**Kick-off: full-size bipedal humanoid robot**

Our logistics and machine-tending customers want to automate stations built for people without rebuilding them. They need a walking robot with two arms and five-fingered hands that can carry goods, work switches and load machines. We plan a pilot series of 50 a year.

Targets:

- Height 1,800 mm. Mass 80 kg with batteries.
- 55 driven axes, hands included, which is what our motion software is set up for. Where they go is up to you.
- Carry 5 kg in each hand, by a handle or in a wrapped grip, with the elbows bent, for as long as a walk takes. Hold the same load at full reach for 10 s.
- Place goods 450 mm ahead of its upright shoulder line at any height from 0.8 to 1.5 m, feet still.
- Walk at 4 km/h on level floors and pass a 900 mm doorway facing forwards, arms down.
- Work for 2 h on a charge. Changing a battery must not shut it down.
- 48 V supply, to suit our chargers.
- An emergency stop on the body. Afterwards the joints must hold, the grip must not open, and the computers must stay awake.
- No cables outside the body that can catch on racking.
- See the bench, its own hands and people beside it.
- Dry indoor use, 10 to 35 °C.
- Our test gantry lifts it by two M8 eye bolts.

Cost aim: EUR 90,000 for parts and manufacture per robot at this volume. The customer's alternative is a rebuilt station, so this figure matters.

Processes and suppliers are open. Please come back with the layout, the load on each axis, and an honest list of what still has to be tested.

## Design

**What one leg has to carry**

The robot weighs 80 kg and carries 10 kg, so one foot takes 90 × 9.81 = 883 N at every step. I put the hips 252 mm apart. The standing hip's roll axis then holds 883 × 0.126 = 111 N m. With the knee bent 40° on links of about 394 mm, the knee lies 135 mm off the line of load and needs 119 N m. These two cases size the legs.

For the drive I compare a single planetary stage with a strain-wave gear. At 10:1 and 95 % efficiency the knee motor must give 12.5 N m continuously. An 85 mm frameless motor gives 1.4 N m from a 13 mm stack, so it would need about 116 mm of stack, far too wide for a knee. A flat strain-wave gear at 120:1 does it with the 13 mm stack, in a unit 100 mm across and 66 mm long between its mounting faces.

I make 27 joints from three sizes of this unit, 100, 82 and 56 mm in diameter, and change only ratio and motor length. That keeps the list of housings, shafts and boards short, which serves the cost aim. With at least 28 % taken off for gear losses and margin, the large unit gives:

- hip pitch, hip twist and waist yaw: 100:1, 67 N m rated
- hip roll and waist roll: 160:1, 115 N m, against the 111 above
- knee: long motor, 120:1, 120 N m, against 119
- waist pitch: long motor, 160:1, 150 N m, where the gear's mean load is the limit

Walking at 4 km/h swings a 787 mm leg at about 81°/s in stance. Three times that for the returning leg is 243°/s, and the hip does 288.

**Ankles driven from the calf**

Two medium units at the ankle itself would add 2 × 1.4 × 0.787² = 1.7 kg m² about the hip. In the calf, 154 and 254 mm below the knee, they add 1.0. So they sit there and push the heel through 57 mm cranks and two rods. Together they pitch the foot, and against each other they roll it. At 75 N m each rod carries 1,316 N. Near mid-travel that gives 2 × 1,316 × 0.046 = 121 N m in pitch and, at 19 mm from the middle, 50 N m in roll. The 883 N can thus stand 137 mm ahead of the ankle, or 57 mm to its side, continuously. The long rod is 10 mm steel; it buckles at about 16 kN over 250 mm, against 2.2 kN at peak.

**Reaching a low bench**

From shoulder to palm is 666 mm, and the shoulder is 1,406 mm up. At 0.8 m an upright robot reaches only 276 mm ahead of its shoulders. With the waist pitched 35° this becomes about 547 mm, so the waist gets a pitch axis as well as roll and yaw. In that pose I estimate 37 N m from torso, batteries and head, 43 from the arms and 54 from the load: 134 N m against 150. The two hip pitch units share much the same moment, about 67 N m each, which is all of their rating. This is a pose for placing, not for waiting. It also puts the weight some 134 / 883 + 0.055 = 0.21 m ahead of the ankles, where the feet end, so the hips must go back as it leans; 547 mm leaves 97 for that.

At full reach the shoulder carries 5 × 9.81 × 0.666 = 33 N m of load and about 20 of arm. That is a hair over the medium unit's 52 N m rated and well under its 87 peak. With the elbow at a right angle the elbow needs about 22 N m. A load held out sideways puts about 77 N m on the waist's roll. The neck's 7 N m units nod a 2.5 kg head, about 2 N m. Shoulder roll takes the same 53 N m sideways, arm twist 22, wrist twist 5. Hip twist, the yaws and the thumb have no load worked out yet.

The shoulder pitch units lie almost wholly within the chest's width. Outboard they would widen the robot, while this way it measures about 690 mm over the hands.

**Hands and the count of 55**

A finger motor 13 mm across and 24 mm long doesn't fit a 35 mm finger segment, which has only 22 mm between its knuckles. So twelve winches sit in each palm and pull tendons, two for each finger and four for the thumb. The tips of the four fingers follow the middle joint. On a handle each finger takes 12.3 N at up to 35 mm, or 0.43 N m against 0.5 rated. Two linear actuators of 650 N tilt each wrist. On 9.5 mm levers they give 12 N m, and about 6 N m at 60°, against about 5 for the loaded hand. The count is 27 units, 4 actuators and 24 winches.

**Cables, power and stopping**

Cables over the joints would snag, so every unit is hollow: 15 mm clear in the large and medium ones, 8 mm in the small. Each driver board feeds the next through the joint.

Two 0.9 kWh packs feed the power board through a diode each, so either can be changed while the other runs. The stop button works a safety relay. It has arms, waist and neck halted and braked at once, and the legs as soon as they have brought the robot to a standstill. After 2 s it opens two contactors; the computers are fed ahead of these. A 2 N m brake on the motor holds 200 N m at the hip pitch and 240 at the knee. Wrist brakes and the winches' clutches keep the grip.

**Making fifty a year**

Links are milled from 7075 plate and block, because castings or forgings would need tools for each of some twenty shapes. Plates on the units are mostly 8 mm thick, enough for a 4 mm spigot recess and M4 threads. The thigh narrows to about 44 mm above the knee. Peak knee torque bends it in its plane with 245,000 / (8 × 44² / 6) = 95 MPa. The load, 37 mm to the side, adds about 70 MPa. That is before counting a 4 mm rib, and 7075 yields near 480. Fatigue in this neck has still to be calculated. Torso frames are cut from plate. Shafts, shields and ankle and wrist parts are 42CrMo4.

More than sixty different pieces, mostly covers, are PA12. Moulds at perhaps EUR 10,000 each would add EUR 12,000 to each of 50 robots. Powder printing needs none, and it forms the long screw posts and undercuts in one piece. Most walls are 2.5 mm and most seams 0.6 mm. Motors, reducers, bearings, brakes, sensors, computers and packs are bought.

**Building and opening it**

Each joint unit is built and tested on the bench. The waist and torso cage go onto the pelvis frame. Each leg's cable is laid in an open groove there before the hip unit covers it. Legs and arms are built outward and bolted on at the roll units; the covers of pelvis, thighs and torso follow their limbs. For service, hatches open the upper arms from behind, the fabric sleeves unzip, and a battery comes out after three door screws and one of its own. Blocks that tie the torso frames carry the two M8 sockets.

**Check against the brief**

- Height: met, 1,800 mm. Mass: my link estimates add up to 78.7 kg; to be weighed.
- Axes: met, 55. Supply: 48 V; whether the buyer's chargers end at 54.6 V is to be asked.
- Carrying 5 kg a hand: the static torques suffice with bent elbows, with under 4 % in hand at hip roll and knee and the walk's accelerations still to be added; heating over a long walk is to be tested. A wrapped grip, at 14 N a finger, needs friction of 49 / (8 × 14.3) = 0.43; to be tried on real goods. Full reach for 10 s relies on peak torque; heating to be tested. The fingertips alone can't hold 5 kg.
- Reach: met, 450 mm at 0.8 m with the hips back for balance, and more higher up.
- Doorway: met, about 690 mm.
- Walking speed: the hip is fast enough; the knee, at 240°/s, and the gait are to be tested. A 0.54 s step lets the knee bend and straighten by 240 × 0.54 / π = 41°; should the foot need more, the knee needs a lower ratio, and a stronger motor to keep its 119 N m.
- 2 h: allows a mean draw of 900 W; to be tested. Battery change while running: met.
- Stop: joints, grip and computers hold as asked. Brakes freeze a pose but don't balance it, so a robot braked in mid-step can fall. On a stop the legs therefore first set the raised foot down and bring the robot to a standstill, and only then brake, while the arms halt at once. At 1.11 m/s, with the mass about 1 m up, a foot set 1.11 × √(1 / 9.81) = 0.35 m ahead takes up the walk. That step and one more to close up last about 0.54 s each, 1.1 s in all, so the relay waits 2 s; 0.3 s would cut the power in mid-step. This is to be tested on the gantry, with load too. If the motion computer fails, the driver boards brake by themselves, and a walking robot can still fall. That stays open: the legs' boards must finish the step unaided, or the buyer be asked to keep people clear. If it errs without falling silent, arms and waist can move on for the whole 2 s and hit someone. They therefore need contactors of their own that open at once, so that their spring-applied brakes close; these aren't yet in the model.
- Cables: missed in small places. A thin cable shows behind each ankle, the leg's cable behind each hip, and others in the 7 mm gap at each wrist. At the knees the leg's cable would show too, in gaps of up to 8 mm round the caps, so each cap has a tongue 18 mm wide that covers it. At the hip the cable lies still against the pelvis, so a small rigid cover must hide it there. Ankles and wrists need stretch fabric like the waist's; whether it pinches at full bend is to be tested.
- Sight: five cameras in head, chest and belly; coverage to be tested.
- Heat at 35 °C: fluted housings and two fans; to be tested.
- Gantry: met, two M8 sockets; 80 kg on one bends its 32 × 10 mm arm with 24 MPa.
- Cost: not costed. Three joint sizes and untooled covers serve it. The parts list has to be priced against the EUR 90,000 before the series is ordered.

Other trade-offs remain. At 260 N m the six M4 bolts of a large unit each take 942 N sideways. At a friction of 0.15 that needs 6.3 kN of preload, so class 12.9 screws with little in hand; slip is to be tested. The ankle units' M3 bolts need 3.6 kN at 123 N m and have as little. So have the output screws: on circles of 54 and 42 mm each M5 needs 10.7 kN at 260 N m, and each M4 of an ankle unit 6.5 kN at 123, and the one dowel beside them can't carry such a torque alone. Uneven tightening can use up what is in hand, and a loose hip or ankle can bring the robot down, so in all these units dowels from ring to ring, into the plate and across the output must carry the peak torque; their number and size are to be worked out. The thigh reaches its full 115° only with the leg spread and turned out by 15° each. Wrist pitch and yaw share one stroke, and ankle roll narrows toward the ends of pitch.

**What comes next**

The first three aren't yet in the model that follows, and they hold up its release.

1. Pin the large units and the ankles'.
2. Hide the bare cables at hips, ankles and wrists.
3. Give arms and waist contactors of their own, which the stop opens at once.
4. Test the stop in mid-step on the gantry, before anyone walks beside the robot.
5. Work out the loads still missing, and cost the robot.

design.py (build123d, millimetres) builds the pieces and their assembly, and ends with product, the parts list, where each made piece names the folder of its shop programs. Its other words: bodies: what moves as one, the first standing still; joins: how the copies of a body hold; joints: a tree, each at 0 in the pose drawn; loops: pins that close a linkage; couples: gears, screws, belts and cables; cables: drawn only; order: each copy with the way it comes from, and how far; show: about six seconds of the product at work; slings: cloth or cord fast to two bodies; yearly: how many are made in a year; spec: the ratings, loads, sizes and flows of such a product; drives: what moves each axis; tools: tool points with their payload; balances: it walks, flies, swims or balances. Part 1 of 5:

FILE: design.py
"""Full-size humanoid robot with 55 driven axes. It faces -y and its left side is +x; pieces of the limbs are drawn for the left."""

import functools
import math
from types import SimpleNamespace

from build123d import *


# ---------------------------------------------------------------- Sizes

# Skeleton
HIP_X, HIP_Z, THIGH, SHIN = 126, 880, 392, 395
WAIST_Y, WAIST_ROLL_Z, WAIST_PITCH_Z = 10, 992, 1104
SHOULDER_X, SHOULDER_Y, SHOULDER_Z, SHOULDER_TILT = 209, 7, 1406, 8
UPPER_ARM, FOREARM = 299, 277
NECK_Y, NECK_PITCH_Z = -6, 1616

LEG_LEAN, ARM_BACK, ARM_OUT, ELBOW_BEND = 4, 6, 9.5, 19
FINGER_CURL = (10, 22, 20)
THUMB_SWING, THUMB_CURL = 55, (-42, 14, 10)

# Joint units: a frameless motor behind a flat strain-wave reducer, on a hollow shaft
# Torques in N m. rated is at most motor x ratio x 0.72 and the reducer's mean load (151, 75 and 7.7 for sizes 32, 25 and 14); peak is the driver's limit, within the reducer's repeated peak
BIG_END = SimpleNamespace(name="Joint", bore=15, tube=18, pilot=22, shaft=25, race=32, overhang=5, brake=48, brake_pilot=36, flange=64, chamber=66, spigot=69, window=54, post_circle=57,
                          lead_r=28.5, lead=3.2, brake_lead=(23.5, 18.6), bearing="thin ball bearing 6705-2RS, 25 x 32 x 4", brake_torque=2, brake_watts=5, grams=(95, 14, 2.2, 1.8, 3.5))
SMALL_END = SimpleNamespace(name="Small joint", bore=8, tube=10, pilot=14, shaft=15, race=21, overhang=2.5, brake=26, brake_pilot=25, flange=35.6, chamber=39, spigot=42, window=32, post_circle=32,
                            lead_r=16, lead=2.2, brake_lead=(15, 4), bearing="thin ball bearing 6702-2RS, 15 x 21 x 4", brake_torque=0.15, brake_watts=2, grams=(24, 4, 1.4, 0.8, 2))
LARGE = SimpleNamespace(name="Large", case="Large", reducer="Large", end=BIG_END, d=100, half=31, bolt=4, bolts=6, bolt_circle=92, bolt_length=65, bolt_seat=5, clamp_length=30, clamp_seat=6, flute=(14, 5),
                        output=68, raceway=76, out_bolt=5, out_circle=54, out_length=16, dowel=4, cup=80, stator=85, stack=9, gap=58, rotor=47, size=32, ratio=100, rpm=4800, motor=1, rated=67, peak=157,
                        grams=(230, 330, 310, 36, 165, 270, 55))
MEDIUM = SimpleNamespace(name="Medium", case="Medium", reducer="Medium", end=BIG_END, d=82, half=29.5, bolt=3, bolts=6, bolt_circle=76, bolt_length=60, bolt_seat=5, clamp_length=30, clamp_seat=4, flute=(12, 4.5),
                         output=54, raceway=62, out_bolt=4, out_circle=42, out_length=14, dowel=4, cup=64, stator=69, stack=9, gap=47, rotor=38, size=25, ratio=120, rpm=5600, motor=0.66, rated=52, peak=87,
                         grams=(155, 205, 185, 23, 95, 160, 35))
SMALL = SimpleNamespace(name="Small", case="Small", reducer="Small", end=SMALL_END, d=56, half=25, bolt=3, bolts=4, bolt_circle=49, bolt_length=50, bolt_seat=6, clamp_length=25, clamp_seat=4, flute=(10, 4),
                        output=36, raceway=36, out_bolt=3, out_circle=27, out_length=14, dowel=3, cup=36, stator=38, stack=8, gap=25, rotor=19, size=14, ratio=100, rpm=5600, motor=0.1, rated=7, peak=12,
                        grams=(95, 70, 80, 8, 26, 45, 9))
WAIST = SimpleNamespace(**{**vars(LARGE), "reducer": "Waist", "ratio": 160, "rated": 115, "peak": 260})  # geared lower for the roll of waist and hips: one hip holds the whole robot at each step
LONG = SimpleNamespace(**{**vars(LARGE), "name": "Long", "reducer": "Knee", "half": 33, "bolt_length": 70, "stack": 13, "motor": 1.4, "ratio": 120, "rated": 120, "peak": 245,
                          "grams": (*LARGE.grams[:5], 350, 80)})  # a longer motor, for the knees
STOOP = SimpleNamespace(**{**vars(LONG), "reducer": "Waist", "ratio": 160, "rated": 150, "peak": 260})  # the long motor on the low gear, for the waist's pitch
ANKLE = SimpleNamespace(**{**vars(MEDIUM), "reducer": "Ankle", "ratio": 160, "rated": 75, "peak": 123})
RACE, RACE_WIDTH, BRAKE, TUBE_HEAD, WAVE_SPRING = 11, 4, 7, 5, 1  # lengths of output bearing, rotor bearing, brake and the cable tube's head, and the room for the rotor's spring
POST_BOSS, BUS_PLUG, GAP_PAD = 4.6, (-15, 6.5, 20, 13.6, 5.3), (17, 25.5, 17)  # on the large driver board: the mated plug as (x0, x1, y, width, height), the pad over its bridge as (x0, x1, half width)
BUS_PINS, BUS_PIN = [(-12.5, 24.2), (-12.5, 19.2)], 1.9  # the socket's plus and minus, and their holes
TAIL_Y, SPUR_Y = -24.5, -17  # its pads for the cable to the next large unit, and the fused ones for a thin cable
CHEEK, RIB = 13, 4  # plates that a unit's torque bends, and ribs that stiffen a neck
SPIGOT, PLATE, PILOT = 4, 8, 2  # length of a unit's spigot, thickness of the plates it bolts between, height of its output pilot
LEAD_IN, SLIDE_FIT, SPIGOT_FIT, BOARD = 0.5, 0.04, 0.1, 1.6
PRESS_FIT, HUB_FIT, BUSH_FIT, JOURNAL_FIT = 0.02, 0.03, 0.04, 0.01  # interference of dowels and bushes in reamed holes, and of hubs and bearings (m5) on the ground shaft
CLEAR = {2: 2.4, 2.5: 2.9, 3: 3.4, 4: 4.5, 5: 5.5, 6: 6.6}  # ISO 273, medium series
HEAD = {2: 3.8, 2.5: 4.5, 3: 5.5, 4: 7, 5: 8.5, 6: 10}  # ISO 4762
PITCH = {2: 0.4, 2.5: 0.45, 3: 0.5, 4: 0.7, 5: 0.8, 6: 1, 8: 1.25}

# Links
PELVIS_PLATE, SHOULDER_WALL = 7, 17
BRACKET_DROP = 67  # from a hip's or the waist's axis to the plate of the next unit
THIGH_TOP = -(BRACKET_DROP + PLATE + 2 * LARGE.half)
ANKLE_UNIT_Y, ANKLE_UNIT_Z, CRANK = -6, (-154, -254), 57
ROD_X, ROD_LENGTHS, ROD_END = 19, (250, 150), 16  # lengths between the balls' centres
ROD_BALL = 14  # large enough beside its necks for the eye to tilt through the ankle's whole roll
SHIN_HALF, SHIN_WALL, SHIN_PAD = 31, 4, 6  # half width between the shin's plates, its front wall, and what its plate is thicker at the knee
HEEL_Y, HEEL_Z = 46, -16
FORK_GAP, LUG_GAP, ANKLE_BLOCK, CHEEK_R = 24, 20, 12, 33  # half widths between the shin's cheeks and between the foot's lugs
FORK_BASE_Z, FOOT_PLATE_Z, SOLE = -54, -89, 6
SENSOR_TOP, SENSOR_BOTTOM = [(x, y) for x in (13, -13) for y in (11, -11)], [(21, 0), (-21, 0), (0, 21), (0, -21)]
WEB = 3  # half thickness of the webs that stiffen thigh and shin, and that their covers are screwed through
WEB_END, FOREARM_WEB = 56, (-6, 3)  # how near the knee's axis those webs end; the faces of the forearm's web
TRAY_Z, TRAY = WAIST_PITCH_Z + BRACKET_DROP + PLATE + 2 * LARGE.half, 12
CAGE_FRONT, CAGE_BACK, CAGE_PLATE = -40, 54, 8
MOUNT_X = -(MEDIUM.d / 2 + 0.5 + SHOULDER_WALL + 2 * MEDIUM.half)  # the shoulder mount's face, along the pitch axis
MOUNT_SCREWS, TRAY_SCREWS, NECK_SCREWS = (42, -42), (-92, -50, 50, 92), (-38, 38)
NECK_PLATE_Z = 1474
NECK_TOP = NECK_PLATE_Z + PLATE + 2 * SMALL.half
CARRIER_X, CARRIER_Y = SMALL.half + PLATE, -100
ARM_RING_Z = -139
ARM_DISC_Z = ARM_RING_Z - PLATE - 2 * MEDIUM.half
WRIST_RING_Z, WRIST_RING = -56, 62
FOREARM_TOP = WRIST_RING_Z - PLATE - 2 * SMALL.half
FOREARM_DISC, FOREARM_HOOP, FOREARM_HOOP_Z = 72, 52, -233
WRIST_BALL, ACTUATOR_TOP, WRIST_STROKE, BALL_STUD = (9.5, 12, 0), (16, 16, -142), 8.2, 6
WRIST_PIN, WRIST_BUSH, CROSS_ARM, CROSS_HALF, WRIST_CHEEK = 5, 7, 19.1, 4, 7.2  # diameters of the pivots and their bushes; half length and half width of the cross, half width over the fork
FORK_FOOT, FORK_SCREWS = (FOREARM + FOREARM_HOOP_Z - PLATE / 2 + 1, 4), [(13, -1.5), (-13, -1.5)]  # height of the fork's foot over the wrist's centre, and its thickness

# Hand, from the wrist's centre; its back faces +x
COLLAR_D, COLLAR_Z = 47, (5, -14)
COLLAR_SCREWS = [(13, -7), (-13, -7), (0, 14)]
KNUCKLES, KNUCKLE_Z = {"index": -28.5, "middle": -9.5, "ring": 9.5, "little": 28.5}, -119
FINGER_X, PHALANX, METACARPAL = 2, (35, 27), 31
THUMB_ROOT, THUMB_REACH = (-6, -30, -42), 20
KNUCKLE_R, TONGUE, FORK, FINGER_PIN, PULLEY, GROOVE = 6.5, 3.9, 7.2, 3, 4.4, 1.8
TENDON, SHEATH, CORD, CORD_X = 0.8, 1.2, 1.5, 4.75  # a tendon of UHMWPE braid, its PTFE-lined sheath, and the elastic cord that opens a finger
PIN_HOLE = FINGER_PIN - 2 * PRESS_FIT
WINCH_X, WINCH_D, WINCH_FLAT, WINCH_LIP, DRUM = (-10, 14), 13, 5.7, 1, 3.6
WINCH_ROWS, PAD_X = (-95, -80, -65), -15.5
GRIP, GRIP_X, FINGER_PAD, FINGER_PAD_Z, PALM_GRIP = 2.5, -21, (9.6, 11), (-17.5, -15.5), (-14, 26, -86.5, -61.5)  # rubber on the gripping faces; the pads' middles on first segment and tip
PAD_SCREWS, KNOT_Z = [(12.5, -41), (0, -101.5)], -12
PLATE_SCREWS, HAND_BOARD_Z, HAND_BOARD_HOLES = [(23, -43), (2, -43)], -76.5, [(19, 4), (-19, 4)]
HEEL_SCREW, HAND_PLUG = (18, -10, -23), 23  # the mouth of the hand board's plug lies so far above its middle

# Equipment in the torso and the head
BATTERY = (9, 77, -36, 138, TRAY_Z + TRAY, 1432)
BATTERY_SCREW, BATTERY_SOCKET, BATTERY_PINS, BATTERY_PIN = (43, 1441), (1278, 10, 24, 16), (-7, 1.5), 4  # the socket as (z, width, length, height), its plus and minus from its middle, and their diameter
POWER_BOARD, POWER_BOARD_AT, POWER_BOARD_HOLES = (124, 122), (0, -56, 1279), [(x, z) for x in (57, -57) for z in (56, -23)]
FRONT_PLUGS = {"contactors": (0, 1250), "coils": (-57, 1303), "safety relay": (57, 1298), "charger": (-22, 1259), "resistor": (46, 1228), "computer": (29, 1315)}  # the first pin of each
COMPUTER_SCREWS = [(x, z) for x in (55, -55) for z in (1362, 1434)]
FAN_X, FAN_Z, FAN_SCREWS = 60, 1160, [(16, 16), (-16, -16)]
BUTTONS, BUTTON_Z = {"Stop button": 0, "Power button": 32, "Reset button": -32, "Charge socket": -60}, 1220
BACK_PLUGS, BACK_PLUG_Z = {"right fan": -9, "Power button": 0, "left fan": 9}, 1312
MOTION_SCREWS = [(28, 1188), (-28, 1130)]
HEAD_CAMERA_Z, CAMERA_SCREWS, SIDE_CAMERA, BELLY_CAMERA, SPEAKER = 1626, (22.5, -22.5), (45, -66, 1680), (0, -113.5, 1224), (40, 17, -22)
BAY_X, BAY_SCREWS, PELVIS_IMU = 104, (1272, 1322), [(20, 927), (-20, 927)]  # beside the batteries: two contactors on the right, the safety relay and the brake resistor on the left
MICROPHONE, MICROPHONE_HOLES, HUB = (-118, 1437), (-12, 12), (-14, 26, 1644, 1668)
LIFT_X, LIFT_Z, LIFT_SCREWS = 110, (1492, 1502), [(70, 1455), (85, 1444)]  # an M8 socket in each shoulder, for the eye bolts of a gantry

LEG_CABLE, ARM_CABLE, SMALL_CABLE = 3.5, 2.6, 2  # thicknesses of the flat hybrid cables
BRACKET_WAY, THIGH_WAY, SHIN_WAY, SHOULDER_WAY = (16, 0, -58.5), (18, -18, -175), (26, -2, -348), (18, 0, -104)  # bushed holes for cables, as (diameter, u, v)
HIP_GROOVE = (15, 10)  # angle and depth of an open groove on each face of the pelvis frame
ELBOW_WAY, CUFF_WAY, NECK_WAY, HEAD_WAY, REAR_WAY = (16, 2, -230), (10, 2, -47), (16, NECK_Y, 1560), (26, -40, 1666), (12, 0, 1272)
THIGH_CLIP, SHIN_CLIPS = (LONG.half + PLATE, 0, -255), [(-LONG.half - PLATE, 0, -75), (-FORK_GAP - PLATE, -2, -328)]
HOOP_WAYS, HOOP_WAY = [(9, -11.2), (-9, -11.2)], 7
SHOULDER_CLIP, FOREARM_CLIP = (0, MEDIUM.half + PLATE, -82), (8, FOREARM_WEB[0], -188)

# Covers
WALL, SEAM, GLUE_GAP = 2.5, 0.6, 0.1
FABRIC, HEM, NECK_RING_SCREWS = 1.5, 6, [(40, -6), (-40, -6)]
FAR = 400  # reach of cutters that pass right through
POST, WELL, FLOOR, PILOT_HOLE = 8, 6.5, 2.5, 2.2  # bosses for the cover screws
KNEE_CAP, ELBOW_CAP, ANKLE_CAP, CAP_SCREW_R = (100, 60), (96, 56), (77, 47), 38.5  # diameter, and the face's distance from the joint's middle
BALL_R, COWL_R, COWL_ROOT, COWL_ROOT_R = 66, 66, -100, 98
THIGH_FACET, SHIN_FACET = 14.6, 25  # flats behind the knee, which meet when it is fully bent
THIGH_POSTS, SHIN_POSTS = [(-18, -192), (18, -192), (14, -285), (-14, -285)], [(-10, -94), (10, -94), (0, -314)]
COVER_RIB, LIP = 1.6, (1.5, 4)  # ribs between the posts; thickness and overlap of the lip behind a seam
THIGH_PAD, THIGH_PAD_SPAN = 4, (-74, 56)  # its thickness, and its ends in y
STRAP_X, STRAP_Z, STRAP_SCREWS = -89, -132, (-8, 8)  # two screws beside the thigh's inner seam, into a strap behind it
THIGH_SPLIT, SHIN_SPLIT, PELVIS_SPLIT, TORSO_SPLIT, COWL_SPLIT, FOREARM_SPLIT = 5, 16, 22, 30, -12, -8
WAIST_SPLIT, NECK_SPLIT = 0, -7
ARM_SEAM_Z, CUFF_SEAM_Z, WAIST_SEAM_Z = -163, -106, 995
CREASE, COWL_CREASE = (1, 0.6), ((-110, 59), (-10, 45, 200), (70, 16))  # width and depth of the lines that are sunk into covers
ARM_SCREWS, ELBOW_SCREWS, FOREARM_SCREWS = (0, 42, 78, -78, -42), (42, 68, 90, -90, -68, -42), (0, 62, 93, -93, -62)  # degrees from the front
ARM_SPLIT, ARM_HATCH_SCREWS, ARM_HATCH_POSTS, ELBOW_HATCH_SCREWS = 32, (180,), [(16, -82), (-16, -82)], (160, -160)
CUFF_SCREWS, CUFF_GUARD_SCREW, HIP_GUARD_SCREWS = (168, -168), 0, (0, 60)
KNEE_GUARD_SCREW, ELBOW_GUARD_SCREW, ANKLE_CAP_SCREW = (-20, 53), -60, 35
COWL_EARS, DOME_POSTS = [(-74, 54), (-74, -54)], [(13, -34), (-13, -34)]
PELVIS_POSTS = [(62, 954), (-62, 954)]
CHEST_POSTS, BACK_POSTS = [(72, 1398), (-72, 1398), (72, 1275), (-72, 1275)], [(58, 1464), (-58, 1464), (120, 1268), (-120, 1268)]
BELLY_POSTS, LOIN_POSTS, DOOR_POSTS = [(73, 1229), (-73, 1229)], [(80, 1229), (-80, 1229)], [(0, 1443), (92, 1266), (-92, 1266)]
FOOT_POSTS = [(34, -130), (-34, -130), (0, 70)]
SIDE_SCREW = (127, 20, 1195)
SLOT_Z, SLOT_DEPTH, SLOT_STEPS = 1332, -128, 5
SLOT = [(62, 1308, 30), (96, 1324, 6), (96, 1339, 6), (66, 1355, 30)]
NECK_INSERT = [(36, 1424, 30), (56, 1458, 2), (28, 1448, 60)]
PACK_Y, PACK_X, PACK_Z = 144, 102, (1112, 1246, 1454)
EAR, EAR_D, EAR_SCREWS = (80, 2, 1691), 54, (-12, 12)
EAR_LEG, EAR_SEAT, BARB = (17.8, 19.2, 5), 2.5, 0.6  # inner face, outer face and half width of an ear ring's two legs
FACE_POSTS = [(38, 1736), (-38, 1736)]

# Skins, as rows of (z, x0, x1, y0, y1, fullness, taper toward the front)
THIGH_SKIN = [(-385, -66, 58, -80, 52, 2.9, 0), (-345, -70, 59, -92, 56, 2.8, 0), (-280, -82, 66, -103, 66, 2.6, 0), (-200, -94, 75, -111, 76, 2.5, 0),
              (-130, -95, 78, -110, 79, 2.45, 0), (-60, -83, 76, -94, 77, 2.3, 0), (0, -74, 73, -82, 73, 2.2, 0), (35, -72, 71, -76, 70, 2.1, 0)]
SHIN_SKIN = [(-385, -48, 48, -57, 54, 3, 0), (-345, -48, 48, -60, 58, 3, 0), (-305, -52, 51, -61, 65, 2.9, 0), (-240, -63, 58, -65, 81, 2.7, 0), (-165, -71, 62, -71, 90, 2.5, 0),
             (-115, -69, 61, -77, 80, 2.6, 0), (-72, -63, 57, -78, 60, 2.7, 0), (-35, -61, 56, -76, 50, 2.8, 0)]
FOOT_SKIN = [(-89, -62, 62, -212, 84, 2.7, -0.06), (-79, -66, 66, -218, 90, 2.7, -0.06), (-66, -65, 65, -211, 88, 2.7, -0.05), (-56, -59, 59, -186, 80, 2.6, -0.02),
             (-46, -52, 52, -138, 56, 2.5, 0), (-35, -43, 43, -104, 20, 2.4, 0), (-25, -26, 26, -76, -10, 2.3, 0)]
UPPER_ARM_SKIN = [(-281, -45, 46, -44, 47, 2.4, 0), (-241, -49, 47, -47, 52, 2.3, 0), (-196, -53, 49, -49, 56, 2.2, 0), (-121, -55, 50, -49, 57, 2.2, 0), (-81, -53, 49, -48, 55, 2.2, 0), (-21, -46, 44, -44, 49, 2.2, 0)]
FOREARM_SKIN = [(-265, -30, 30, -31, 30, 2.1, 0), (-215, -37, 34, -35, 36, 2.2, 0), (-172, -43, 39, -40, 42, 2.2, 0), (-130, -49, 42, -42, 47, 2.2, 0), (-94, -52, 44, -44, 51, 2.2, 0),
                (-66, -50, 43, -42, 49, 2.2, 0), (-40, -45, 40, -38, 44, 2.2, 0)]
PELVIS_SKIN = [(820, -36, 36, -30, 50, 2.4, 0), (830, -72, 72, -66, 86, 2.4, 0.05), (860, -115, 115, -96, 122, 2.4, 0.1), (905, -146, 146, -112, 146, 2.3, 0.18), (950, -153, 153, -112, 150, 2.25, 0.22),
               (985, -144, 144, -108, 138, 2.3, 0.18), (1010, -128, 128, -103, 119, 2.4, 0.1), (1030, -116, 116, -98, 107, 2.4, 0.05)]
TORSO_SKIN = [(1092, -112, 112, -106, 94, 2.7, 0.04), (1130, -127, 127, -118, 102, 2.9, 0.08), (1165, -136, 136, -132, 105, 3.2, 0.12), (1245, -141, 141, -150, 108, 3.6, 0.17), (1325, -143, 143, -158, 110, 3.8, 0.19),
              (1380, -143, 143, -152, 113, 3.6, 0.18), (1425, -141, 141, -137, 112, 3.3, 0.15), (1462, -138, 138, -112, 107, 3, 0.12), (1490, -129, 129, -78, 96, 2.7, 0.08), (1508, -103, 103, -50, 82, 2.4, 0.04), (1520, -62, 62, -25, 60, 2.2, 0)]
COLLAR_SKIN = [(1436, -104, 104, -138, 104, 2.2, 0.1), (1462, -100, 100, -125, 98, 2.2, 0.1), (1487, -93, 93, -107, 92, 2.2, 0.08), (1515, -81, 81, -86, 82, 2.1, 0.04), (1548, -63, 63, -60, 66, 2, 0)]
HEAD_SKIN = [(1547, -30, 30, -108, 0, 2.4, 0.2), (1557, -46, 46, -128, 24, 2.4, 0.2), (1573, -58, 58, -139, 43, 2.4, 0.22), (1595, -66, 66, -147, 56, 2.5, 0.2), (1625, -71, 71, -152, 63, 2.5, 0.14), (1660, -80, 80, -155, 78, 2.5, 0.1), (1695, -83, 83, -155, 85, 2.5, 0.08),
             (1725, -81, 81, -152, 82, 2.45, 0.06), (1755, -72, 72, -138, 68, 2.35, 0.04), (1777, -56, 56, -115, 44, 2.2, 0.02), (1791, -36, 36, -87, 16, 2.1, 0), (1798, -17, 17, -59, -11, 2, 0), (1800, -5, 5, -42, -28, 2, 0)]
PALM_SKIN = [(-109, -16, 19, -40, 40, 5, 0), (-88, -21, 21, -42, 42, 4.5, 0), (-50, -23, 22, -42, 41, 4, 0), (-28, -22, 21, -37, 36, 3, 0), (-14, -20, 20, -29, 29, 2.4, 0)]
HAND_PLATE_SKIN = [(-113, -18, 22, -42, 42, 5, 0), (-90, -24, 26, -45, 45, 4.5, 0), (-52, -26, 27, -45, 44, 4, 0), (-27, -24, 24, -39, 38, 3, 0)]
FINGERTIP_SKIN = [(-27, -2, 2, -2, 2, 2, 0), (-25.5, -5, 5, -5, 5, 2, 0), (-21, -7.4, 7.4, -7.4, 7.4, 2.2, 0), (-14, -8.5, 8.5, -8.5, 8.5, 2.8, 0), (-7, -8.8, 8.8, -8.9, 8.9, 3.4, 0), (-2, -8.8, 8.8, -8.9, 8.9, 3.4, 0)]
NECK_SKIN = [(1482, -65, 65, -88, 63, 2.1, 0), (1500, -64, 64, -76, 62, 2.1, 0), (1532, -61, 61, -63, 59, 2.1, 0), (1562, -54, 54, -60, 46, 2.1, 0), (1595, -54, 54, -63, 44, 2.1, 0)]
WAIST_SKIN = [(964, -112, 112, -101, 108, 2.5, 0), (1000, -113, 113, -97, 108, 2.5, 0), (1025, -110, 110, -92, 102, 2.6, 0), (1062, -105, 105, -84, 98, 2.7, 0), (1095, -106, 106, -90, 88, 2.7, 0), (1155, -114, 114, -104, 92, 2.7, 0)]

# Edges of the covers, as (degrees from the front toward +x, z)
THIGH_TOP_RIM = [(-150, -86), (-121, -116), (-92, -114), (-67, -110), (-50, -106), (-34, -96), (-12, -60), (5, -24), (16, 9), (29, 23), (62, 20), (105, 18), (140, -25), (180, -70)]
THIGH_PAD_RIM = [(-150, -70), (-121, -70), (-92, -68), (-67, -70), (-50, -80), (-34, -92), (0, -100), (90, -100), (180, -76)]
THIGH_LOW_RIM = [(0, -333), (27, -340), (42, -356), (62, -345), (90, -338), (115, -342), (180, -316)]
SHIN_TOP_RIM = [(0, -71), (28, -66), (42, -51), (54, -47), (90, -58), (120, -64), (180, -76)]
SHIN_LOW_RIM = [(0, -327), (28, -333), (51, -362), (90, -356), (122, -364), (150, -345), (180, -338)]
CUFF_RIM = [(0, -80), (28, -78), (50, -66), (80, -57), (115, -58), (150, -53), (180, -52)]
PELVIS_RIM = [(0, 972), (24, 978), (39, 998), (54, 1015), (80, 1022), (125, 1019), (180, 1016)]
CHEST_RIM = [(0, 1241), (21, 1247), (34, 1249), (44, 1234), (57, 1209), (78, 1188), (98, 1182), (125, 1184), (180, 1190)]
BELLY_RIM = [(0, 1099), (28, 1101), (48, 1115), (76, 1137), (100, 1146), (125, 1128), (180, 1112)]
COLLAR_RIM = [(0, 1483), (19, 1486), (40, 1505), (74, 1527), (128, 1535), (180, 1536)]
JAW_RIM = [(0, 1551), (25, 1556), (58, 1573), (118, 1589), (180, 1594)]
JAW_CREASE, CROWN_CREASE = 8, [(-45, 1735), (2, 1750, 70), (90, 1724)]  # the first lies so far above the jaw's edge


# ---------------------------------------------------------------- Modelling helpers

# Turns that point a unit's z, its output, along an axis
TO = {"+x": Rot(0, 90, 0), "-x": Rot(0, -90, 0), "+y": Rot(-90, 0, 0), "-y": Rot(90, 0, 0), "+z": Rot(0, 0, 0), "-z": Rot(180, 0, 0)}
QUARTER, OVER = Rot(0, 0, 90), Rot(0, 180, 0)


def section(z, x0, x1, y0, y1, fullness, taper):
    """A closed outline at height z: an ellipse at fullness 2, nearly square at 6."""
    points = []
    for k in range(28):
        s, c = math.sin(k * math.tau / 28), math.cos(k * math.tau / 28)
        r = (abs(s) ** fullness + abs(c) ** fullness) ** (-1 / fullness)
        points.append(((x0 + x1 + (x1 - x0) * r * s * (1 + taper * r * c)) / 2, (y0 + y1 + (y1 - y0) * r * c) / 2, z))
    return Wire([Edge.make_spline(points, periodic=True, parameters=list(range(29)))])


def even(rows, count):
    """Rows at even steps, on smooth curves through the given ones."""
    steps = [math.hypot(b[0] - a[0], max(abs(v - u) for u, v in zip(a[1:5], b[1:5]))) for a, b in zip(rows, rows[1:])]
    rates = [[(v - u) / h for u, v in zip(a, b)] for a, b, h in zip(rows, rows[1:], steps)]
    slopes = [rates[0], *([2 * p * q / (p + q) if p * q > 0 else 0 for p, q in zip(a, b)] for a, b in zip(rates, rates[1:])), rates[-1]]
    out = []
    for i in range(count):
        s, k = i * sum(steps) / (count - 1), 0
        while k < len(steps) - 1 and s > steps[k]:
            s, k = s - steps[k], k + 1
        t, h = s / steps[k], steps[k]
        out.append([(1 + 2 * t) * (1 - t) ** 2 * a + t * (1 - t) ** 2 * h * p + t * t * (3 - 2 * t) * b + t * t * (t - 1) * h * q for a, b, p, q in zip(rows[k], rows[k + 1], slopes[k], slopes[k + 1])])
    return out


def skin(rows, inset=0.0, shut=(False, False), run_out=0.5):
    """A smooth solid through the rows. With inset, the room inside it, which runs out through each end that isn't shut."""
    rows = even(rows, 24)
    rows = [rows[0], *([(u + 2 * v + w) / 4 for u, v, w in zip(*three)] for three in zip(rows, rows[1:], rows[2:])), rows[-1]]
    if inset:
        inner = []
        for k, row in enumerate(rows):
            a, b = rows[max(k - 1, 0)], rows[min(k + 1, len(rows) - 1)]
            slopes = [(b[i] - a[i]) / (b[0] - a[0]) * (-1 if i % 2 else 1) for i in range(1, 5)]
            mean = sum(slopes) / 4
            rise = inset * mean / math.hypot(1, mean)
            sides = [row[i] + (inset * math.hypot(1, s) - s * rise) * (1 if i % 2 else -1) for i, s in zip(range(1, 5), slopes)]
            inner.append([row[0] + rise, *sides, *row[5:]])
        for k, way in ((0, -1), (-1, 1)):
            z = rows[k][0] + way * (-inset if shut[k] else run_out)
            end, near = inner[k], inner[k - way]
            inner[k] = [z, *end[1:]] if shut[k] and abs(z - end[0]) < 1 else [u + (v - u) * (z - end[0]) / (near[0] - end[0]) for u, v in zip(end, near)]
        rows = inner
    return Solid.make_loft([section(*row) for row in rows])


def beyond(rim, way, shift=0.0, inner=12):
    """All that lies above (way 1) or below (way -1) a wavy edge round the z axis. An edge given from 0 to 180 degrees is symmetric."""
    if rim[0][0] == 0:
        rim = [(-a, z) for a, z in reversed(rim[1:-1])] + rim
    rim = [(a + turn, z) for turn in (-360, 0, 360, 720) for a, z in rim]
    rates = [(b[1] - a[1]) / (b[0] - a[0]) for a, b in zip(rim, rim[1:])]
    slopes = [0, *(2 * p * q / (p + q) if p * q > 0 else 0 for p, q in zip(rates, rates[1:])), 0]
    heights = []
    for angle in range(180, 540, 6):
        k = max(i for i, (a, _) in enumerate(rim) if a <= angle)
        h = rim[k + 1][0] - rim[k][0]
        t = (angle - rim[k][0]) / h
        heights.append((angle - 89, shift + rim[k][1] + (rim[k + 1][1] - rim[k][1]) * t * t * (3 - 2 * t) + h * t * (1 - t) * ((1 - t) * slopes[k] - t * slopes[k + 1])))
    edges = [Edge.make_spline([(*polar(r, a - 1), z) for a, z in heights], periodic=True, parameters=list(range(61))) for r in (inner, FAR / 2)]
    return Solid.extrude(Face.make_surface_from_curves(*edges), Vector(0, 0, way * FAR))


def outline(corners, plane=Plane.XY):
    """A flat face through corners (u, v), or (u, v, radius) where they are rounded."""
    points, edges, ends = [Vector(*c[:2]) for c in corners], [], []
    for k, corner in enumerate(corners):
        p, radius = points[k], corner[2] if len(corner) > 2 else 0
        a, b = (points[k - 1] - p).normalized(), (points[(k + 1) % len(points)] - p).normalized()
        half = math.acos(max(-1.0, min(1.0, a.dot(b)))) / 2
        leg = radius / math.tan(half)
        ends.append((p + a * leg, p + b * leg))
        if radius:
            edges.append(Edge.make_three_point_arc(p + a * leg, p + (a + b).normalized() * (radius / math.sin(half) - radius), p + b * leg))
    edges += [Edge.make_line(a[1], b[0]) for a, b in zip(ends, ends[1:] + ends[:1]) if (a[1] - b[0]).length > 1e-6]
    return plane * Face(Wire(edges))


def across(axis, at):
    """The plane square to an axis: on x it is drawn in (y, z), on y in (x, z), on z in (x, y)."""
    return {"x": Plane.YZ.offset(at), "y": Plane.XZ.offset(-at), "z": Plane.XY.offset(at)}[axis]


def prism(axis, start, end, corners, grow=0.0):
    """An outline drawn out along an axis from start to end, larger all round by grow."""
    face = outline(corners, across(axis, start))
    if grow:
        face = Face(face.outer_wire().offset_2d(grow, kind=Kind.INTERSECTION))
    return Solid.extrude(face, Vector(*((end - start) * (a == axis) for a in "xyz")))


def hull(axis, start, end, circles):
    """A plate drawn tight round circles (u, v, radius), which are listed anticlockwise."""
    spans = []
    for a, b in zip(circles, circles[1:] + circles[:1]):
        normal = math.degrees(math.atan2(b[1] - a[1], b[0] - a[0]) - math.acos((a[2] - b[2]) / math.dist(a[:2], b[:2])))
        spans.append((Vector(a[:2]) + polar(a[2], normal), Vector(b[:2]) + polar(b[2], normal), normal))
    edges = [Edge.make_line(p, q) for p, q, _ in spans]
    for k, (u, v, radius) in enumerate(circles):
        if radius:
            middle = spans[k - 1][2] + (spans[k][2] - spans[k - 1][2]) % 360 / 2
            edges.append(Edge.make_three_point_arc(spans[k - 1][1], Vector(u, v) + polar(radius, middle), spans[k][0]))
    return Solid.extrude(across(axis, start) * Face(Wire(edges)), Vector(*((end - start) * (a == axis) for a in "xyz")))


def lollipop(axis, start, end, radius, leg, blend=9, centre=(0, 0)):
    """A plate with a round head about centre and a leg through the given corners, blended where the two meet."""
    plane = across(axis, start)
    face = Face(Wire.make_circle(radius, Plane(centre))).fuse(outline(leg) if outline(leg).normal_at().Z > 0 else -outline(leg)).faces()[0]
    necks = [v for v in face.vertices() if abs(math.dist((v.X, v.Y), centre) - radius) < 1e-4 and any(e.geom_type == GeomType.LINE and e.distance_to(v) < 1e-6 for e in face.edges())]
    return Solid.extrude(plane * face.fillet_2d(blend, necks), Vector(*((end - start) * (a == axis) for a in "xyz")))


def rod(axis, start, end, d, u=0.0, v=0.0):
    """A cylinder along an axis from start to end, at (u, v) across it."""
    way = Vector(*((end - start) * (a == axis) for a in "xyz"))
    return Solid.make_cylinder(d / 2, way.length, Plane(across(axis, start).from_local_coords((u, v)), z_dir=way))


def block(x0, x1, y0, y1, z0, z1):
    return Solid.make_box(abs(x1 - x0), abs(y1 - y0), abs(z1 - z0), Plane((min(x0, x1), min(y0, y1), min(z0, z1))))


def turned(axis, corners):
    """A body of revolution about an axis, from corners (radius, place along the axis) or (radius, place, rounding)."""
    plane = {"x": Plane((0, 0, 0), (0, 0, -1), (0, -1, 0)), "y": Plane((0, 0, 0), (0, 0, -1), (1, 0, 0)), "z": Plane.XZ}[axis]
    return Solid.revolve(outline(corners, plane), 360, {"x": Axis.X, "y": Axis.Y, "z": Axis.Z}[axis])


def ring(bore, d, top, bottom, lead_in=0.0):
    """A plain ring about z, with its edges broken by lead_in."""
    a, b, c = bore / 2, d / 2, lead_in
    corners = [(a + c, top), (b - c, top), (b, top - c), (b, bottom + c), (b - c, bottom), (a + c, bottom), (a, bottom + c), (a, top - c)]
    return turned("z", corners if c else corners[::2])


def drilled(spots, d, top, bottom):
    return [rod("z", top, bottom, d, x, y) for x, y in spots]


def placed(at, solids):
    return [at * solid for solid in solids]


def circle_of(count, d, start=0.0):
    """Places spread evenly on a circle of diameter d."""
    return [polar(d / 2, start + 360 * k / count) for k in range(count)]


def polar(radius, angle):
    return radius * math.cos(math.radians(angle)), radius * math.sin(math.radians(angle))


def both_sides(half):
    """An outline that is symmetric about u = 0, from its corners at u > 0."""
    return [*half, *((-c[0], *c[1:]) for c in reversed(half))]


def cut(*tools):
    add(list(tools), mode=Mode.SUBTRACT)


def keep(tool):
    add(tool, mode=Mode.INTERSECT)


def other_hand(piece):
    with BuildPart() as part:
        add(piece)
        mirror(about=Plane.YZ, mode=Mode.REPLACE)
    return part.part


def facet(angle, z, way, inset=0.0):
    """All that lies behind a flat which leaves the knee's axis at z and leans back from the limb by angle."""
    return Pos(0, 0, z) * Rot(-way * angle, 0, 0) * block(-FAR, FAR, -inset, FAR, -FAR, FAR)


def crease(axis, corners):
    """A thin sheet through an open line of corners, which cuts a line into a skin."""
    return prism(axis, -FAR, FAR, [*corners, *((u, v + CREASE[0], *more) for u, v, *more in reversed(corners))])


def posts(spots, y, way, d=POST):
    return [rod("y", y, y + way * FAR, d, x, z) for x, z in spots]


def pilot_holes(spots, y, way, depth=13):
    return [rod("y", y, y + way * depth, PILOT_HOLE, x, z) for x, z in spots]


def wells(spots, y, way):
    """Recessed holes for screws whose bosses bear on a face at y."""
    return [rod("y", y, y + way * FAR, CLEAR[3], x, z) for x, z in spots] + posts(spots, y + way * FLOOR, way, WELL)


def radial(angles, z, start, d, length=FAR / 4):
    """Cylinders that point outward from radius start, at so many degrees from the front."""
    return [Rot(0, 0, a) * rod("y", -start, -start - length, d, 0, z) for a in angles]


def radial_wells(angles, z, start):
    return radial(angles, z, start - 1, CLEAR[2.5]) + radial(angles, z, start + FLOOR, 5)


def ribs(runs, y, way):
    """Thin walls from one place (x, z) to another, which start a little off the face at y that the posts bear on."""
    return [hull("y", y + way, y + way * FAR, [(*a, COVER_RIB / 2), (*b, COVER_RIB / 2)]) for a, b in runs]


def half_shell(outer, room, split, spots, tab, front, trims, webs=()):
    """The front or rear half of a cover. Screws come from behind, through wells in the rear half and a tab of the frame, into bosses of the front half."""
    way = -1 if front else 1
    bosses = [*(posts(spots, tab[0], -1) if front else posts(spots, tab[1], 1, POST + 2)), *webs]
    with BuildPart() as part:
        add(outer)
        keep(block(-FAR, FAR, split + way * SEAM / 2, way * FAR, -FAR, 2000).fuse(*bosses))
        cut(room.cut(*bosses))
        for trim in trims:
            cut(trim)
        cut(*(pilot_holes(spots, tab[0], -1) if front else wells(spots, tab[1], 1)))
    return part.part


def seam_lips(rows, split, spans):
    """Lips inside the front half of a cover, which reach behind the seam and line the rear half up. Each span is (side, top, bottom)."""
    (thick, lap), edge = LIP, split - SEAM / 2
    lips = []
    for side, top, bottom in spans:
        root, tongue = (skin(rows, inset) & block(0, side * FAR, y0, y1, top, bottom) for inset, y0, y1 in ((WALL - 1, edge - lap, edge), (WALL + 0.2, edge - 1, edge + lap)))
        lips.append(root.fuse(tongue).cut(skin(rows, WALL + 0.2 + thick)))
    return lips


# ---------------------------------------------------------------- Covers of the legs

def thigh_shell(front):
    way = -1 if front else 1
    outer = skin(THIGH_SKIN).cut(facet(THIGH_FACET, -THIGH, 1))
    room = skin(THIGH_SKIN, WALL).cut(facet(THIGH_FACET, -THIGH, 1, WALL))
    trims = [beyond(THIGH_TOP_RIM, 1), beyond(THIGH_LOW_RIM, -1), rod("x", -FAR, FAR, KNEE_CAP[0] + 5, 0, -THIGH), rod("x", -46, 46, 126, 0, -THIGH) & block(-FAR, FAR, 0, FAR, 0, -FAR)]
    y = THIGH_SPLIT + STRAP_SCREWS[not front]
    with BuildPart() as part:
        add(half_shell(outer, room, THIGH_SPLIT, THIGH_POSTS, (-WEB, WEB), front, trims, ribs(zip(THIGH_POSTS, THIGH_POSTS[1:]), way * WEB, way)))
        add([rod("x", STRAP_X, -FAR, POST, y, STRAP_Z) & skin(THIGH_SKIN, 1), *(seam_lips(THIGH_SKIN, THIGH_SPLIT, [(1, 14, -326), (-1, STRAP_Z - 8, -326)]) if front else [])])
        cut(rod("x", STRAP_X, -FAR, CLEAR[2], y, STRAP_Z), rod("x", STRAP_X - 2, -FAR, 4.6, y, STRAP_Z))
    return part.part


@functools.cache
def make_left_thigh_front():
    return thigh_shell(True)


@functools.cache
def make_left_thigh_back():
    return thigh_shell(False)


@functools.cache
def make_left_thigh_pad():
    """The soft panel above the seam on the thigh's inner side, which the pelvis presses aside when the hip bends far. Its lower edge laps behind both halves of the cover."""
    reach = block(-FAR, 0, *THIGH_PAD_SPAN, -60, -130)
    with BuildPart() as part:
        add((skin(THIGH_SKIN) & reach).cut(beyond(THIGH_TOP_RIM, -1, SEAM)))
        add((skin(THIGH_SKIN, WALL + GLUE_GAP) & reach).cut(beyond(THIGH_TOP_RIM, -1, -HEM)))
        cut(skin(THIGH_SKIN, THIGH_PAD))
        cut(beyond(THIGH_PAD_RIM, 1))
    return part.part


def make_thigh_strap():
    with BuildPart() as part:
        add(hull("x", STRAP_X, STRAP_X + 4, [(THIGH_SPLIT + y, STRAP_Z, 3.5) for y in STRAP_SCREWS]))
        cut(*(rod("x", STRAP_X, 0, 1.7, THIGH_SPLIT + y, STRAP_Z) for y in STRAP_SCREWS))
    return part.part


def shin_shell(front):
    outer = skin(SHIN_SKIN).cut(facet(SHIN_FACET, 0, -1))
    room = skin(SHIN_SKIN, WALL).cut(facet(SHIN_FACET, 0, -1, WALL))
    trims = [beyond(SHIN_TOP_RIM, 1), beyond(SHIN_LOW_RIM, -1), rod("x", -FAR, FAR, KNEE_CAP[0] + 5), rod("x", -46, 46, 126) & block(-FAR, FAR, 0, FAR, 0, -FAR), rod("x", -FAR, FAR, ANKLE_CAP[0] + 2, 0, -SHIN)]
    way, (first, second, (x, z)) = -1 if front else 1, SHIN_POSTS
    runs = [(first, second), *((spot, (spot[0], spot[1] + 16)) for spot in (first, second))] + [((x - 18, z), (x + 18, z))] * front
    with BuildPart() as part:
        add(half_shell(outer, room, SHIN_SPLIT, SHIN_POSTS, (-WEB, WEB), front, trims, ribs(runs, way * WEB, way)))
        if front:
            add(seam_lips(SHIN_SKIN, SHIN_SPLIT, [(side, -68, -345) for side in (1, -1)]))
    return part.part


@functools.cache
def make_left_shin_front():
    return shin_shell(True)


@functools.cache
def make_left_shin_back():
    return shin_shell(False)


def make_foot_cover():
    top = FOOT_PLATE_Z + PLATE
    with BuildPart() as part:
        add(skin(FOOT_SKIN))
        cut(skin(FOOT_SKIN, WALL).cut(*(rod("z", top, 0, POST, x, y) for x, y in FOOT_POSTS)))
        cut(prism("z", -66, 0, both_sides([(34, -88, 34), (52, -40, 60), (48, 62, 36)])))
        cut(*(rod("z", top, top + 11, PILOT_HOLE, x, y) for x, y in FOOT_POSTS))
    return part.part


@functools.cache
def make_left_hip_guard():
    """The dark ball over the hip's roll unit. Its top and bottom differ, so each side has its own."""
    with BuildPart() as part:
        add(turned("x", [(0, -50), (BALL_R, -50, 0), (BALL_R, 58, 48), (0, 58)]))
        room = turned("x", [(0, -51), (BALL_R - 2, -51), (BALL_R - 2, 56, 46), (0, 56)])
        lugs = [Rot(0, a, 0) * rod("x", LARGE.d / 2, FAR, POST, -LARGE.half - PLATE / 2) for a in HIP_GUARD_SCREWS]
        cut(room.cut(*lugs))
        cut(block(-FAR, FAR, -FAR, FAR, -54, -FAR), prism("y", LARGE.half - 2, FAR, [(-60, -70), (-60, -30), (0, -30), (70, 14), (70, -70)]))
        for a in HIP_GUARD_SCREWS:
            cut(Rot(0, a, 0) * rod("x", 45, FAR, CLEAR[2.5], -LARGE.half - PLATE / 2), Rot(0, a, 0) * rod("x", LARGE.d / 2 + 1.5, FAR, 5, -LARGE.half - PLATE / 2))
        cut(*(Rot(a, 0, 0) * prism("x", 30, 70, [(-2.5, 44, 1), (2.5, 44, 1), (3, 53, 1), (-3, 53, 1)]) for a in range(-32, 65, 16)))  # vents
    return part.part


def dish(size, seat):
    """A dished cap about x, whose rim lies on a plate at seat."""
    r, face = size[0] / 2, size[1]
    outside = turned("x", [(0, face), (r - 17, face), (r - 17, face - 0.6), (r - 16, face - 0.6), (r - 16, face - 0.2), (r - 8, face - 1.2, 8), (r, face - 9, 6), (r, seat), (0, seat)])
    return outside, turned("x", [(0, face - WALL), (r - 9.5, face - 3.6, 6), (r - 2, face - 10, 4), (r - 2, seat - 1), (0, seat - 1)])


def lugged_cap(size, seat, rim, gap):
    """A cap on three feet, gap above a plate of radius rim. One screw holds it from behind, through a lug that lies on the plate's edge."""
    outside, room = dish(size, seat)
    with BuildPart() as part:
        add(outside)
        cut(room.fuse(rod("x", 0, seat + gap, FAR)).cut(*(Rot(a, 0, 0) * block(seat, FAR, rim - 7, rim if a else FAR, -4, 4) for a in (0, 120, 240))))
        add(block(seat - PLATE, seat + 1, rim, rim + FLOOR, -4, 4))
        cut(rod("y", rim - 1, FAR, CLEAR[2.5], seat - PLATE / 2))
    return part.part


def make_elbow_cap():
    return lugged_cap(ELBOW_CAP, MEDIUM.half + PLATE, MEDIUM.d / 2 + 3, 4.5)


def make_ankle_cap():
    return lugged_cap(ANKLE_CAP, FORK_GAP + PLATE, CHEEK_R, 5)


def make_knee_cap():
    seat = LONG.half + PLATE
    outside, room = dish(KNEE_CAP, seat)
    with BuildPart() as part:
        add(outside)
        cut(room.cut(rod("x", seat, FAR, POST + 1, 0, -CAP_SCREW_R)))
        cut(rod("x", 0, FAR, CLEAR[2.5], 0, -CAP_SCREW_R), rod("x", seat + 10, FAR, 5, 0, -CAP_SCREW_R))
        cut(block(0, seat + 8, -9, 9, 10, FAR), block(0, seat + SHIN_PAD + 0.5, -37, 29, 10, FAR))  # notches for the cable and for the ribs of thigh and shin
        add(prism("x", seat + 8, seat + 10, both_sides([(9, 46), (9, 64, 4)])))  # a tongue over the cable, which laps behind the edge of the limb's cover
    return part.part


def make_knee_guard():
    """A ring round the knee's unit, with a kneecap, and cheeks that reach over the plates to the caps."""
    r, reach = LONG.d / 2, LONG.half - 1
    cap = [(6, r + 2), (-40, 64, 25), (-76, 24, 60), (-72, -28, 60), (-42, -62, 12), (-14, -r)]
    with BuildPart() as part:
        add(prism("x", -reach - 2, reach + 2, cap))
        keep(prism("z", -FAR, FAR, both_sides([(24, -77, 8), (reach, -62, 6), (reach, 20)])))
        add(turned("x", [(0, -51), (r + 3, -51), (r + 8, -38, 20), (r + 8, 38, 20), (r + 3, 51), (0, 51)]) & prism("x", -FAR, FAR, [(-36, 70), (-80, 70), (-80, -70), (-44, -70), (-44, -30), (-36, 0)]))
        add(rod("x", -reach, reach, LARGE.d + 6))
        add(rod("x", reach - 12, LONG.half, POST, *KNEE_GUARD_SCREW))
        cut(prism("x", -16, 16, cap, -3), rod("x", -FAR, FAR, LARGE.d + 1.5), rod("x", LONG.half - 11, FAR, PILOT_HOLE, *KNEE_GUARD_SCREW))
    return part.part


def make_ankle_guard():
    shape = [(-14, 20), (-14, 50, 4), (-56, 52, 16), (-58, -12, 12), (-38, -12), (-38, 20)]
    with BuildPart() as part:
        add(prism("x", -21, 21, shape))
        keep(prism("z", -FAR, FAR, both_sides([(21, -58, 7), (21, 0)])))
        cut(prism("x", -18.5, 18.5, [(-24, 10), (-24, 47), (-53, 49, 13), (-55, -14), (-24, -14)]))
        cut(block(-FAR, FAR, -33, 0, 0, 24))
        add(block(-8, 8, -18, -10, ANKLE_BLOCK, 30))
        cut(rod("z", 0, FAR, CLEAR[2.5], 0, -14), rod("z", ANKLE_BLOCK + 3, FAR, 5, 0, -14))
    return part.part


def hem_ledge(rows, top, reach):
    """A ledge inside a cover, to which the hem of a fabric sleeve is taped; reach is (x0, x1, y0, y1)."""
    return block(*reach, top - HEM, top).cut(skin(rows, -GLUE_GAP))

def pelvis_shell(front):
    arch = prism("x", 0, FAR, [(-130, 800), (-130, 898), (-40, 953, 60), (34, 952, 50), (84, 912, 50), (122, 800)])
    arch &= prism("y", -FAR, FAR, [(12, 790), (25, 850, 80), (47, 906, 36), (96, 940), (96, 960), (FAR, 960), (FAR, 790)])
    trims = [beyond(PELVIS_RIM, 1), arch, arch.mirror(Plane.YZ), *(rod("x", s * x, s * FAR, d, 0, HIP_Z) for s in (1, -1) for x, d in ((30, LARGE.d + 8), (68, 2 * BALL_R + 4)))]
    trims += [rod("x", -FAR, FAR, LARGE.d + 4, PELVIS_SPLIT, HIP_Z)] * front  # so that it passes the hips' units on its way in
    room = skin(PELVIS_SKIN, WALL, (True, False)).cut(hem_ledge(WAIST_SKIN, WAIST_SKIN[0][0] + HEM, (-70, 70, -FAR, FAR)))
    tab, (x, z) = (WAIST_Y + LARGE.half, WAIST_Y + LARGE.half + PLATE), PELVIS_POSTS[0]
    webs = ribs([((s * x, z), end) for s in (1, -1) for end in ((s * x, z - 18), (s * (x + 15), z))], tab[not front], -1 if front else 1)
    return half_shell(skin(PELVIS_SKIN), room, PELVIS_SPLIT, PELVIS_POSTS, tab, front, trims, webs)


def make_pelvis_front():
    return pelvis_shell(True)


def make_pelvis_back():
    return pelvis_shell(False)


# ---------------------------------------------------------------- Covers of the arms

def cowl_body(inset=0.0):
    """A ball that flares toward the chest, turned about the shoulder's pitch axis."""
    r, root = COWL_R - inset, COWL_ROOT_R - inset
    lean = math.degrees(math.atan2(root, -COWL_ROOT) - math.asin(r / math.hypot(root, COWL_ROOT)))
    start, touch = (COWL_ROOT - (inset > 0), root), polar(r, 90 - lean)
    edges = [Edge.make_line((start[0], 0), start), Edge.make_line(start, touch), Edge.make_three_point_arc(touch, polar(r, 40), (r, 0)), Edge.make_line((r, 0), (start[0], 0))]
    return Solid.revolve(Face(Wire(edges)), 360, Axis.X)


def cowl(front):
    arm = Rot(0, SHOULDER_TILT - ARM_OUT + 4, 0) * skin(UPPER_ARM_SKIN, -2)
    trims = [arm.cut(Solid.make_sphere(COWL_R - 4)), rod("y", MEDIUM.half - 1, FAR, 2 * COWL_R - 11), crease("y", COWL_CREASE).cut(cowl_body(CREASE[1]))]
    return half_shell(cowl_body(), cowl_body(WALL), COWL_SPLIT, COWL_EARS, (-MEDIUM.half - PLATE, -MEDIUM.half), front, trims)


@functools.cache
def make_left_cowl_front():
    return cowl(True)


@functools.cache
def make_left_cowl_back():
    return cowl(False)


def make_shoulder_dome():
    seat = MEDIUM.half + PLATE
    with BuildPart() as part:
        add(Solid.make_sphere(COWL_R) & block(-FAR, FAR, MEDIUM.half, FAR, -FAR, FAR))
        cut(Solid.make_sphere(COWL_R - WALL).cut(*posts(DOME_POSTS, seat, 1, POST + 2)))
        cut(block(-FAR, FAR, 0, FAR, -40, -FAR), *wells(DOME_POSTS, seat, 1))
    return part.part


def arm_sleeve(top, bottom, angles, z, front, spots=()):
    """A sleeve of the upper arm, or the hatch that closes it behind and opens on the cable."""
    way, seat = -1 if front else 1, MEDIUM.half + PLATE
    with BuildPart() as part:
        add(skin(UPPER_ARM_SKIN))
        keep(block(-FAR, FAR, ARM_SPLIT + way * SEAM / 2, way * FAR, bottom, top))
        cut(skin(UPPER_ARM_SKIN, WALL).cut(*radial(angles, z, MEDIUM.d / 2, POST), *posts(spots, seat, 1)))
        cut(*radial_wells(angles, z, MEDIUM.d / 2), *posts(spots, seat, 1, CLEAR[2.5]), *posts(spots, seat + FLOOR, 1, 5))
        cut(Solid.make_sphere(COWL_R + 2.5))
    return part.part


@functools.cache
def make_left_arm_sleeve():
    return arm_sleeve(-26, ARM_SEAM_Z + SEAM / 2, ARM_SCREWS, ARM_RING_Z - PLATE / 2, True)


@functools.cache
def make_left_arm_hatch():
    return arm_sleeve(-26, ARM_SEAM_Z + SEAM / 2, ARM_HATCH_SCREWS, ARM_RING_Z - PLATE / 2, False, ARM_HATCH_POSTS)


@functools.cache
def make_left_elbow_hatch():
    return arm_sleeve(ARM_SEAM_Z - SEAM / 2, -261, ELBOW_HATCH_SCREWS, ARM_DISC_Z - PLATE / 2, False)


@functools.cache
def make_left_elbow_sleeve():
    with BuildPart() as part:
        add(arm_sleeve(ARM_SEAM_Z - SEAM / 2, -261, ELBOW_SCREWS, ARM_DISC_Z - PLATE / 2, True))
        cut(rod("x", -FAR, FAR, ELBOW_CAP[0] + 3, 0, -UPPER_ARM))
        cut(prism("y", -FAR, 0, both_sides([(37, -280), (26, -214, 20)])))
    return part.part


def make_elbow_guard():
    reach, top = MEDIUM.half - 1, UPPER_ARM + ARM_DISC_Z - PLATE - 1
    seat, lug = MEDIUM.half + PLATE, Rot(ELBOW_GUARD_SCREW, 0, 0)
    tongue = [(-27, 28), (-27, 60, 20), (-41, top), (-12, top), (-12, 28)]
    with BuildPart() as part:
        add(prism("x", -reach, reach, tongue))
        keep(prism("z", -FAR, FAR, both_sides([(reach, -41, 18), (reach, 0)])))
        cut(prism("x", 2.5 - reach, reach - 2.5, [(-24, 28), (-24, 61, 20), (-37, top + 1), (0, top + 1), (0, 28)]) & prism("z", -FAR, FAR, both_sides([(reach - 2.5, -38, 16), (reach - 2.5, 0)])))
        add(turned("x", [(0, -reach), (43, -reach), (44, 1 - reach), (44, -17), (43.3, -17), (43.3, -16), (44, -16), (44, 16), (43.3, 16), (43.3, 17), (44, 17), (44, reach - 1), (43, reach), (0, reach)]))
        add(lug * prism("z", -3.5, 3.5, [(reach - 8, 43), (reach, 43), (reach, 44), (seat - 0.5, 44), (seat - 0.5, 44 + FLOOR), (reach - 2, 44 + FLOOR)]))
        cut(rod("x", -FAR, FAR, MEDIUM.d + 1.2), lug * rod("y", 43, FAR, CLEAR[2.5], seat - PLATE / 2))
    return part.part


@functools.cache
def make_left_cuff():
    z = WRIST_RING_Z - PLATE / 2
    with BuildPart() as part:
        add(skin(FOREARM_SKIN))
        keep(block(-FAR, FAR, -FAR, FAR, CUFF_SEAM_Z + SEAM / 2, 0))
        cut(skin(FOREARM_SKIN, WALL).cut(*radial(CUFF_SCREWS, z, WRIST_RING / 2, POST)))
        cut(beyond(CUFF_RIM, 1))
        cut(rod("x", -FAR, FAR, ELBOW_CAP[0] + 8), *radial_wells(CUFF_SCREWS, z, WRIST_RING / 2))
    return part.part


def make_cuff_guard():
    """The dark cone in front of the wrist's twist unit."""
    r = WRIST_RING / 2
    with BuildPart() as part:
        add(turned("z", [(21, -46), (23, -46), (25, -50, 3), (r + FLOOR, -54, 4), (r + FLOOR, -65, 10), (38.5, -82), (36.5, -82.5), (r, -65, 10), (r, -55.5), (23.5, -52)]))
        cut(block(-FAR, FAR, 0, FAR, 0, -FAR), block(-FAR, -14, -29, FAR, 0, -66), block(-FAR, -26, -FAR, FAR, 0, -FAR))
        cut(*radial([CUFF_GUARD_SCREW], WRIST_RING_Z - PLATE / 2, 20, CLEAR[2.5]))
    return part.part


def forearm_shell(front):
    way = -1 if front else 1
    rings = [(FOREARM_TOP - PLATE / 2, FOREARM_DISC / 2), (FOREARM_HOOP_Z, FOREARM_HOOP / 2)]
    with BuildPart() as part:
        add(skin(FOREARM_SKIN))
        cut(skin(FOREARM_SKIN, WALL).cut(*(boss for z, r in rings for boss in radial(FOREARM_SCREWS, z, r, POST - 1))))
        keep(block(-FAR, FAR, FOREARM_SPLIT + way * SEAM / 2, way * FAR, -FAR, CUFF_SEAM_Z - SEAM / 2))
        cut(*(hole for z, r in rings for hole in radial_wells(FOREARM_SCREWS, z, r)))
    return part.part


@functools.cache
def make_left_forearm_front():
    return forearm_shell(True)


@functools.cache
def make_left_forearm_back():
    return forearm_shell(False)


# ---------------------------------------------------------------- Covers of the torso

@functools.cache
def torso_skin(inset=0.0):
    return skin(TORSO_SKIN, inset)


def sockets():
    """Room for the two shoulder cowls."""
    socket = SHOULDER * turned("x", [(0, COWL_ROOT - 1), (COWL_ROOT_R + 1.5, COWL_ROOT - 1), (COWL_R + 4.5, 0), (0, 0)])
    return [socket, socket.mirror(Plane.YZ)]


def neck_hole():
    return prism("z", 1470, 1600, both_sides([(66, -94, 62), (66, 64, 62)]))


GRILLE = Pos(104, -129, 1320) * Rot(0, 0, 66) * Rot(0, 18, 0)


def speaker_seats():
    x, y, z = SPEAKER
    seat = GRILLE * rod("y", -20, y, 36, x, z).cut(rod("y", -20, y, 30, x, z))
    return [seat, seat.mirror(Plane.YZ)]


def grille():
    """Louvres over a loudspeaker, on the left corner of the chest."""
    spans = [(0, 84), (0, 78), (0, 72), (0, 66), (2, 60), (5, 54), (8, 48), (12, 42), (18, 34)]
    return [GRILLE * block(a + 2 * k, b + 2 * k, -25, 14, -6.2 * k - 1, -6.2 * k + 1) for k, (a, b) in enumerate(spans)]


def side_screws(start, end, d):
    return [rod("x", s * start, s * end, d, *SIDE_SCREW[1:]) for s in (1, -1)]


def make_chest():
    face = CAGE_FRONT - CAGE_PLATE
    seam = crease("x", [(-150, 1342), (-73, 1303, 150), (40, 1288)]).cut(block(-90, 90, -FAR, FAR, 0, 2000))
    with BuildPart() as part:
        add(torso_skin())
        keep(block(-FAR, FAR, -FAR, TORSO_SPLIT - SEAM / 2, 1150, 1600))
        cut(torso_skin(WALL).cut(*posts(CHEST_POSTS, face, -1), *side_screws(SIDE_SCREW[0], FAR, POST + 1), *speaker_seats()))
        cut(beyond(CHEST_RIM, -1, SEAM / 2))
        cut(*sockets(), neck_hole())
        cut(*placed(Pos(0, 14, 0), sockets()))  # so that it passes the cowls on its way in
        cut(prism("y", -FAR, -115, both_sides(SLOT)), prism("y", -FAR, -85, both_sides(NECK_INSERT)))
        cut(*grille(), *(louvre.mirror(Plane.YZ) for louvre in grille()))
        cut(seam.cut(torso_skin(0.8)), *(prism("z", 1484, 1520, [(s * (LIFT_X + x), y, r) for x, y, r in ((-11, FAR, 0), (-11, -10, 2), (11, -10, 10), (11, FAR, 0))]) for s in (1, -1)))
        cut(*pilot_holes(CHEST_POSTS, face, -1), *side_screws(SIDE_SCREW[0] - 1, FAR, CLEAR[3]), *side_screws(SIDE_SCREW[0] + FLOOR, FAR, WELL))
    return part.part


def pack_body(inset=0.0):
    """The hump on the back that holds the batteries and the power board."""
    x, y, (low, _, high) = PACK_X - inset, PACK_Y - inset, PACK_Z
    return prism("z", low + inset, high - inset, both_sides([(x, 70), (x, y, 18 - inset)]))


def make_back():
    face = CAGE_BACK + CAGE_PLATE
    with BuildPart() as part:
        add(torso_skin())
        keep(block(-FAR, FAR, TORSO_SPLIT + SEAM / 2, FAR, 1150, 1600))
        cut(torso_skin(WALL).cut(*posts(BACK_POSTS, face, 1, POST + 2)))
        cut(beyond(CHEST_RIM, -1, SEAM / 2))
        cut(*sockets(), neck_hole(), pack_body(-SEAM), *wells(BACK_POSTS, face, 1))
    return part.part
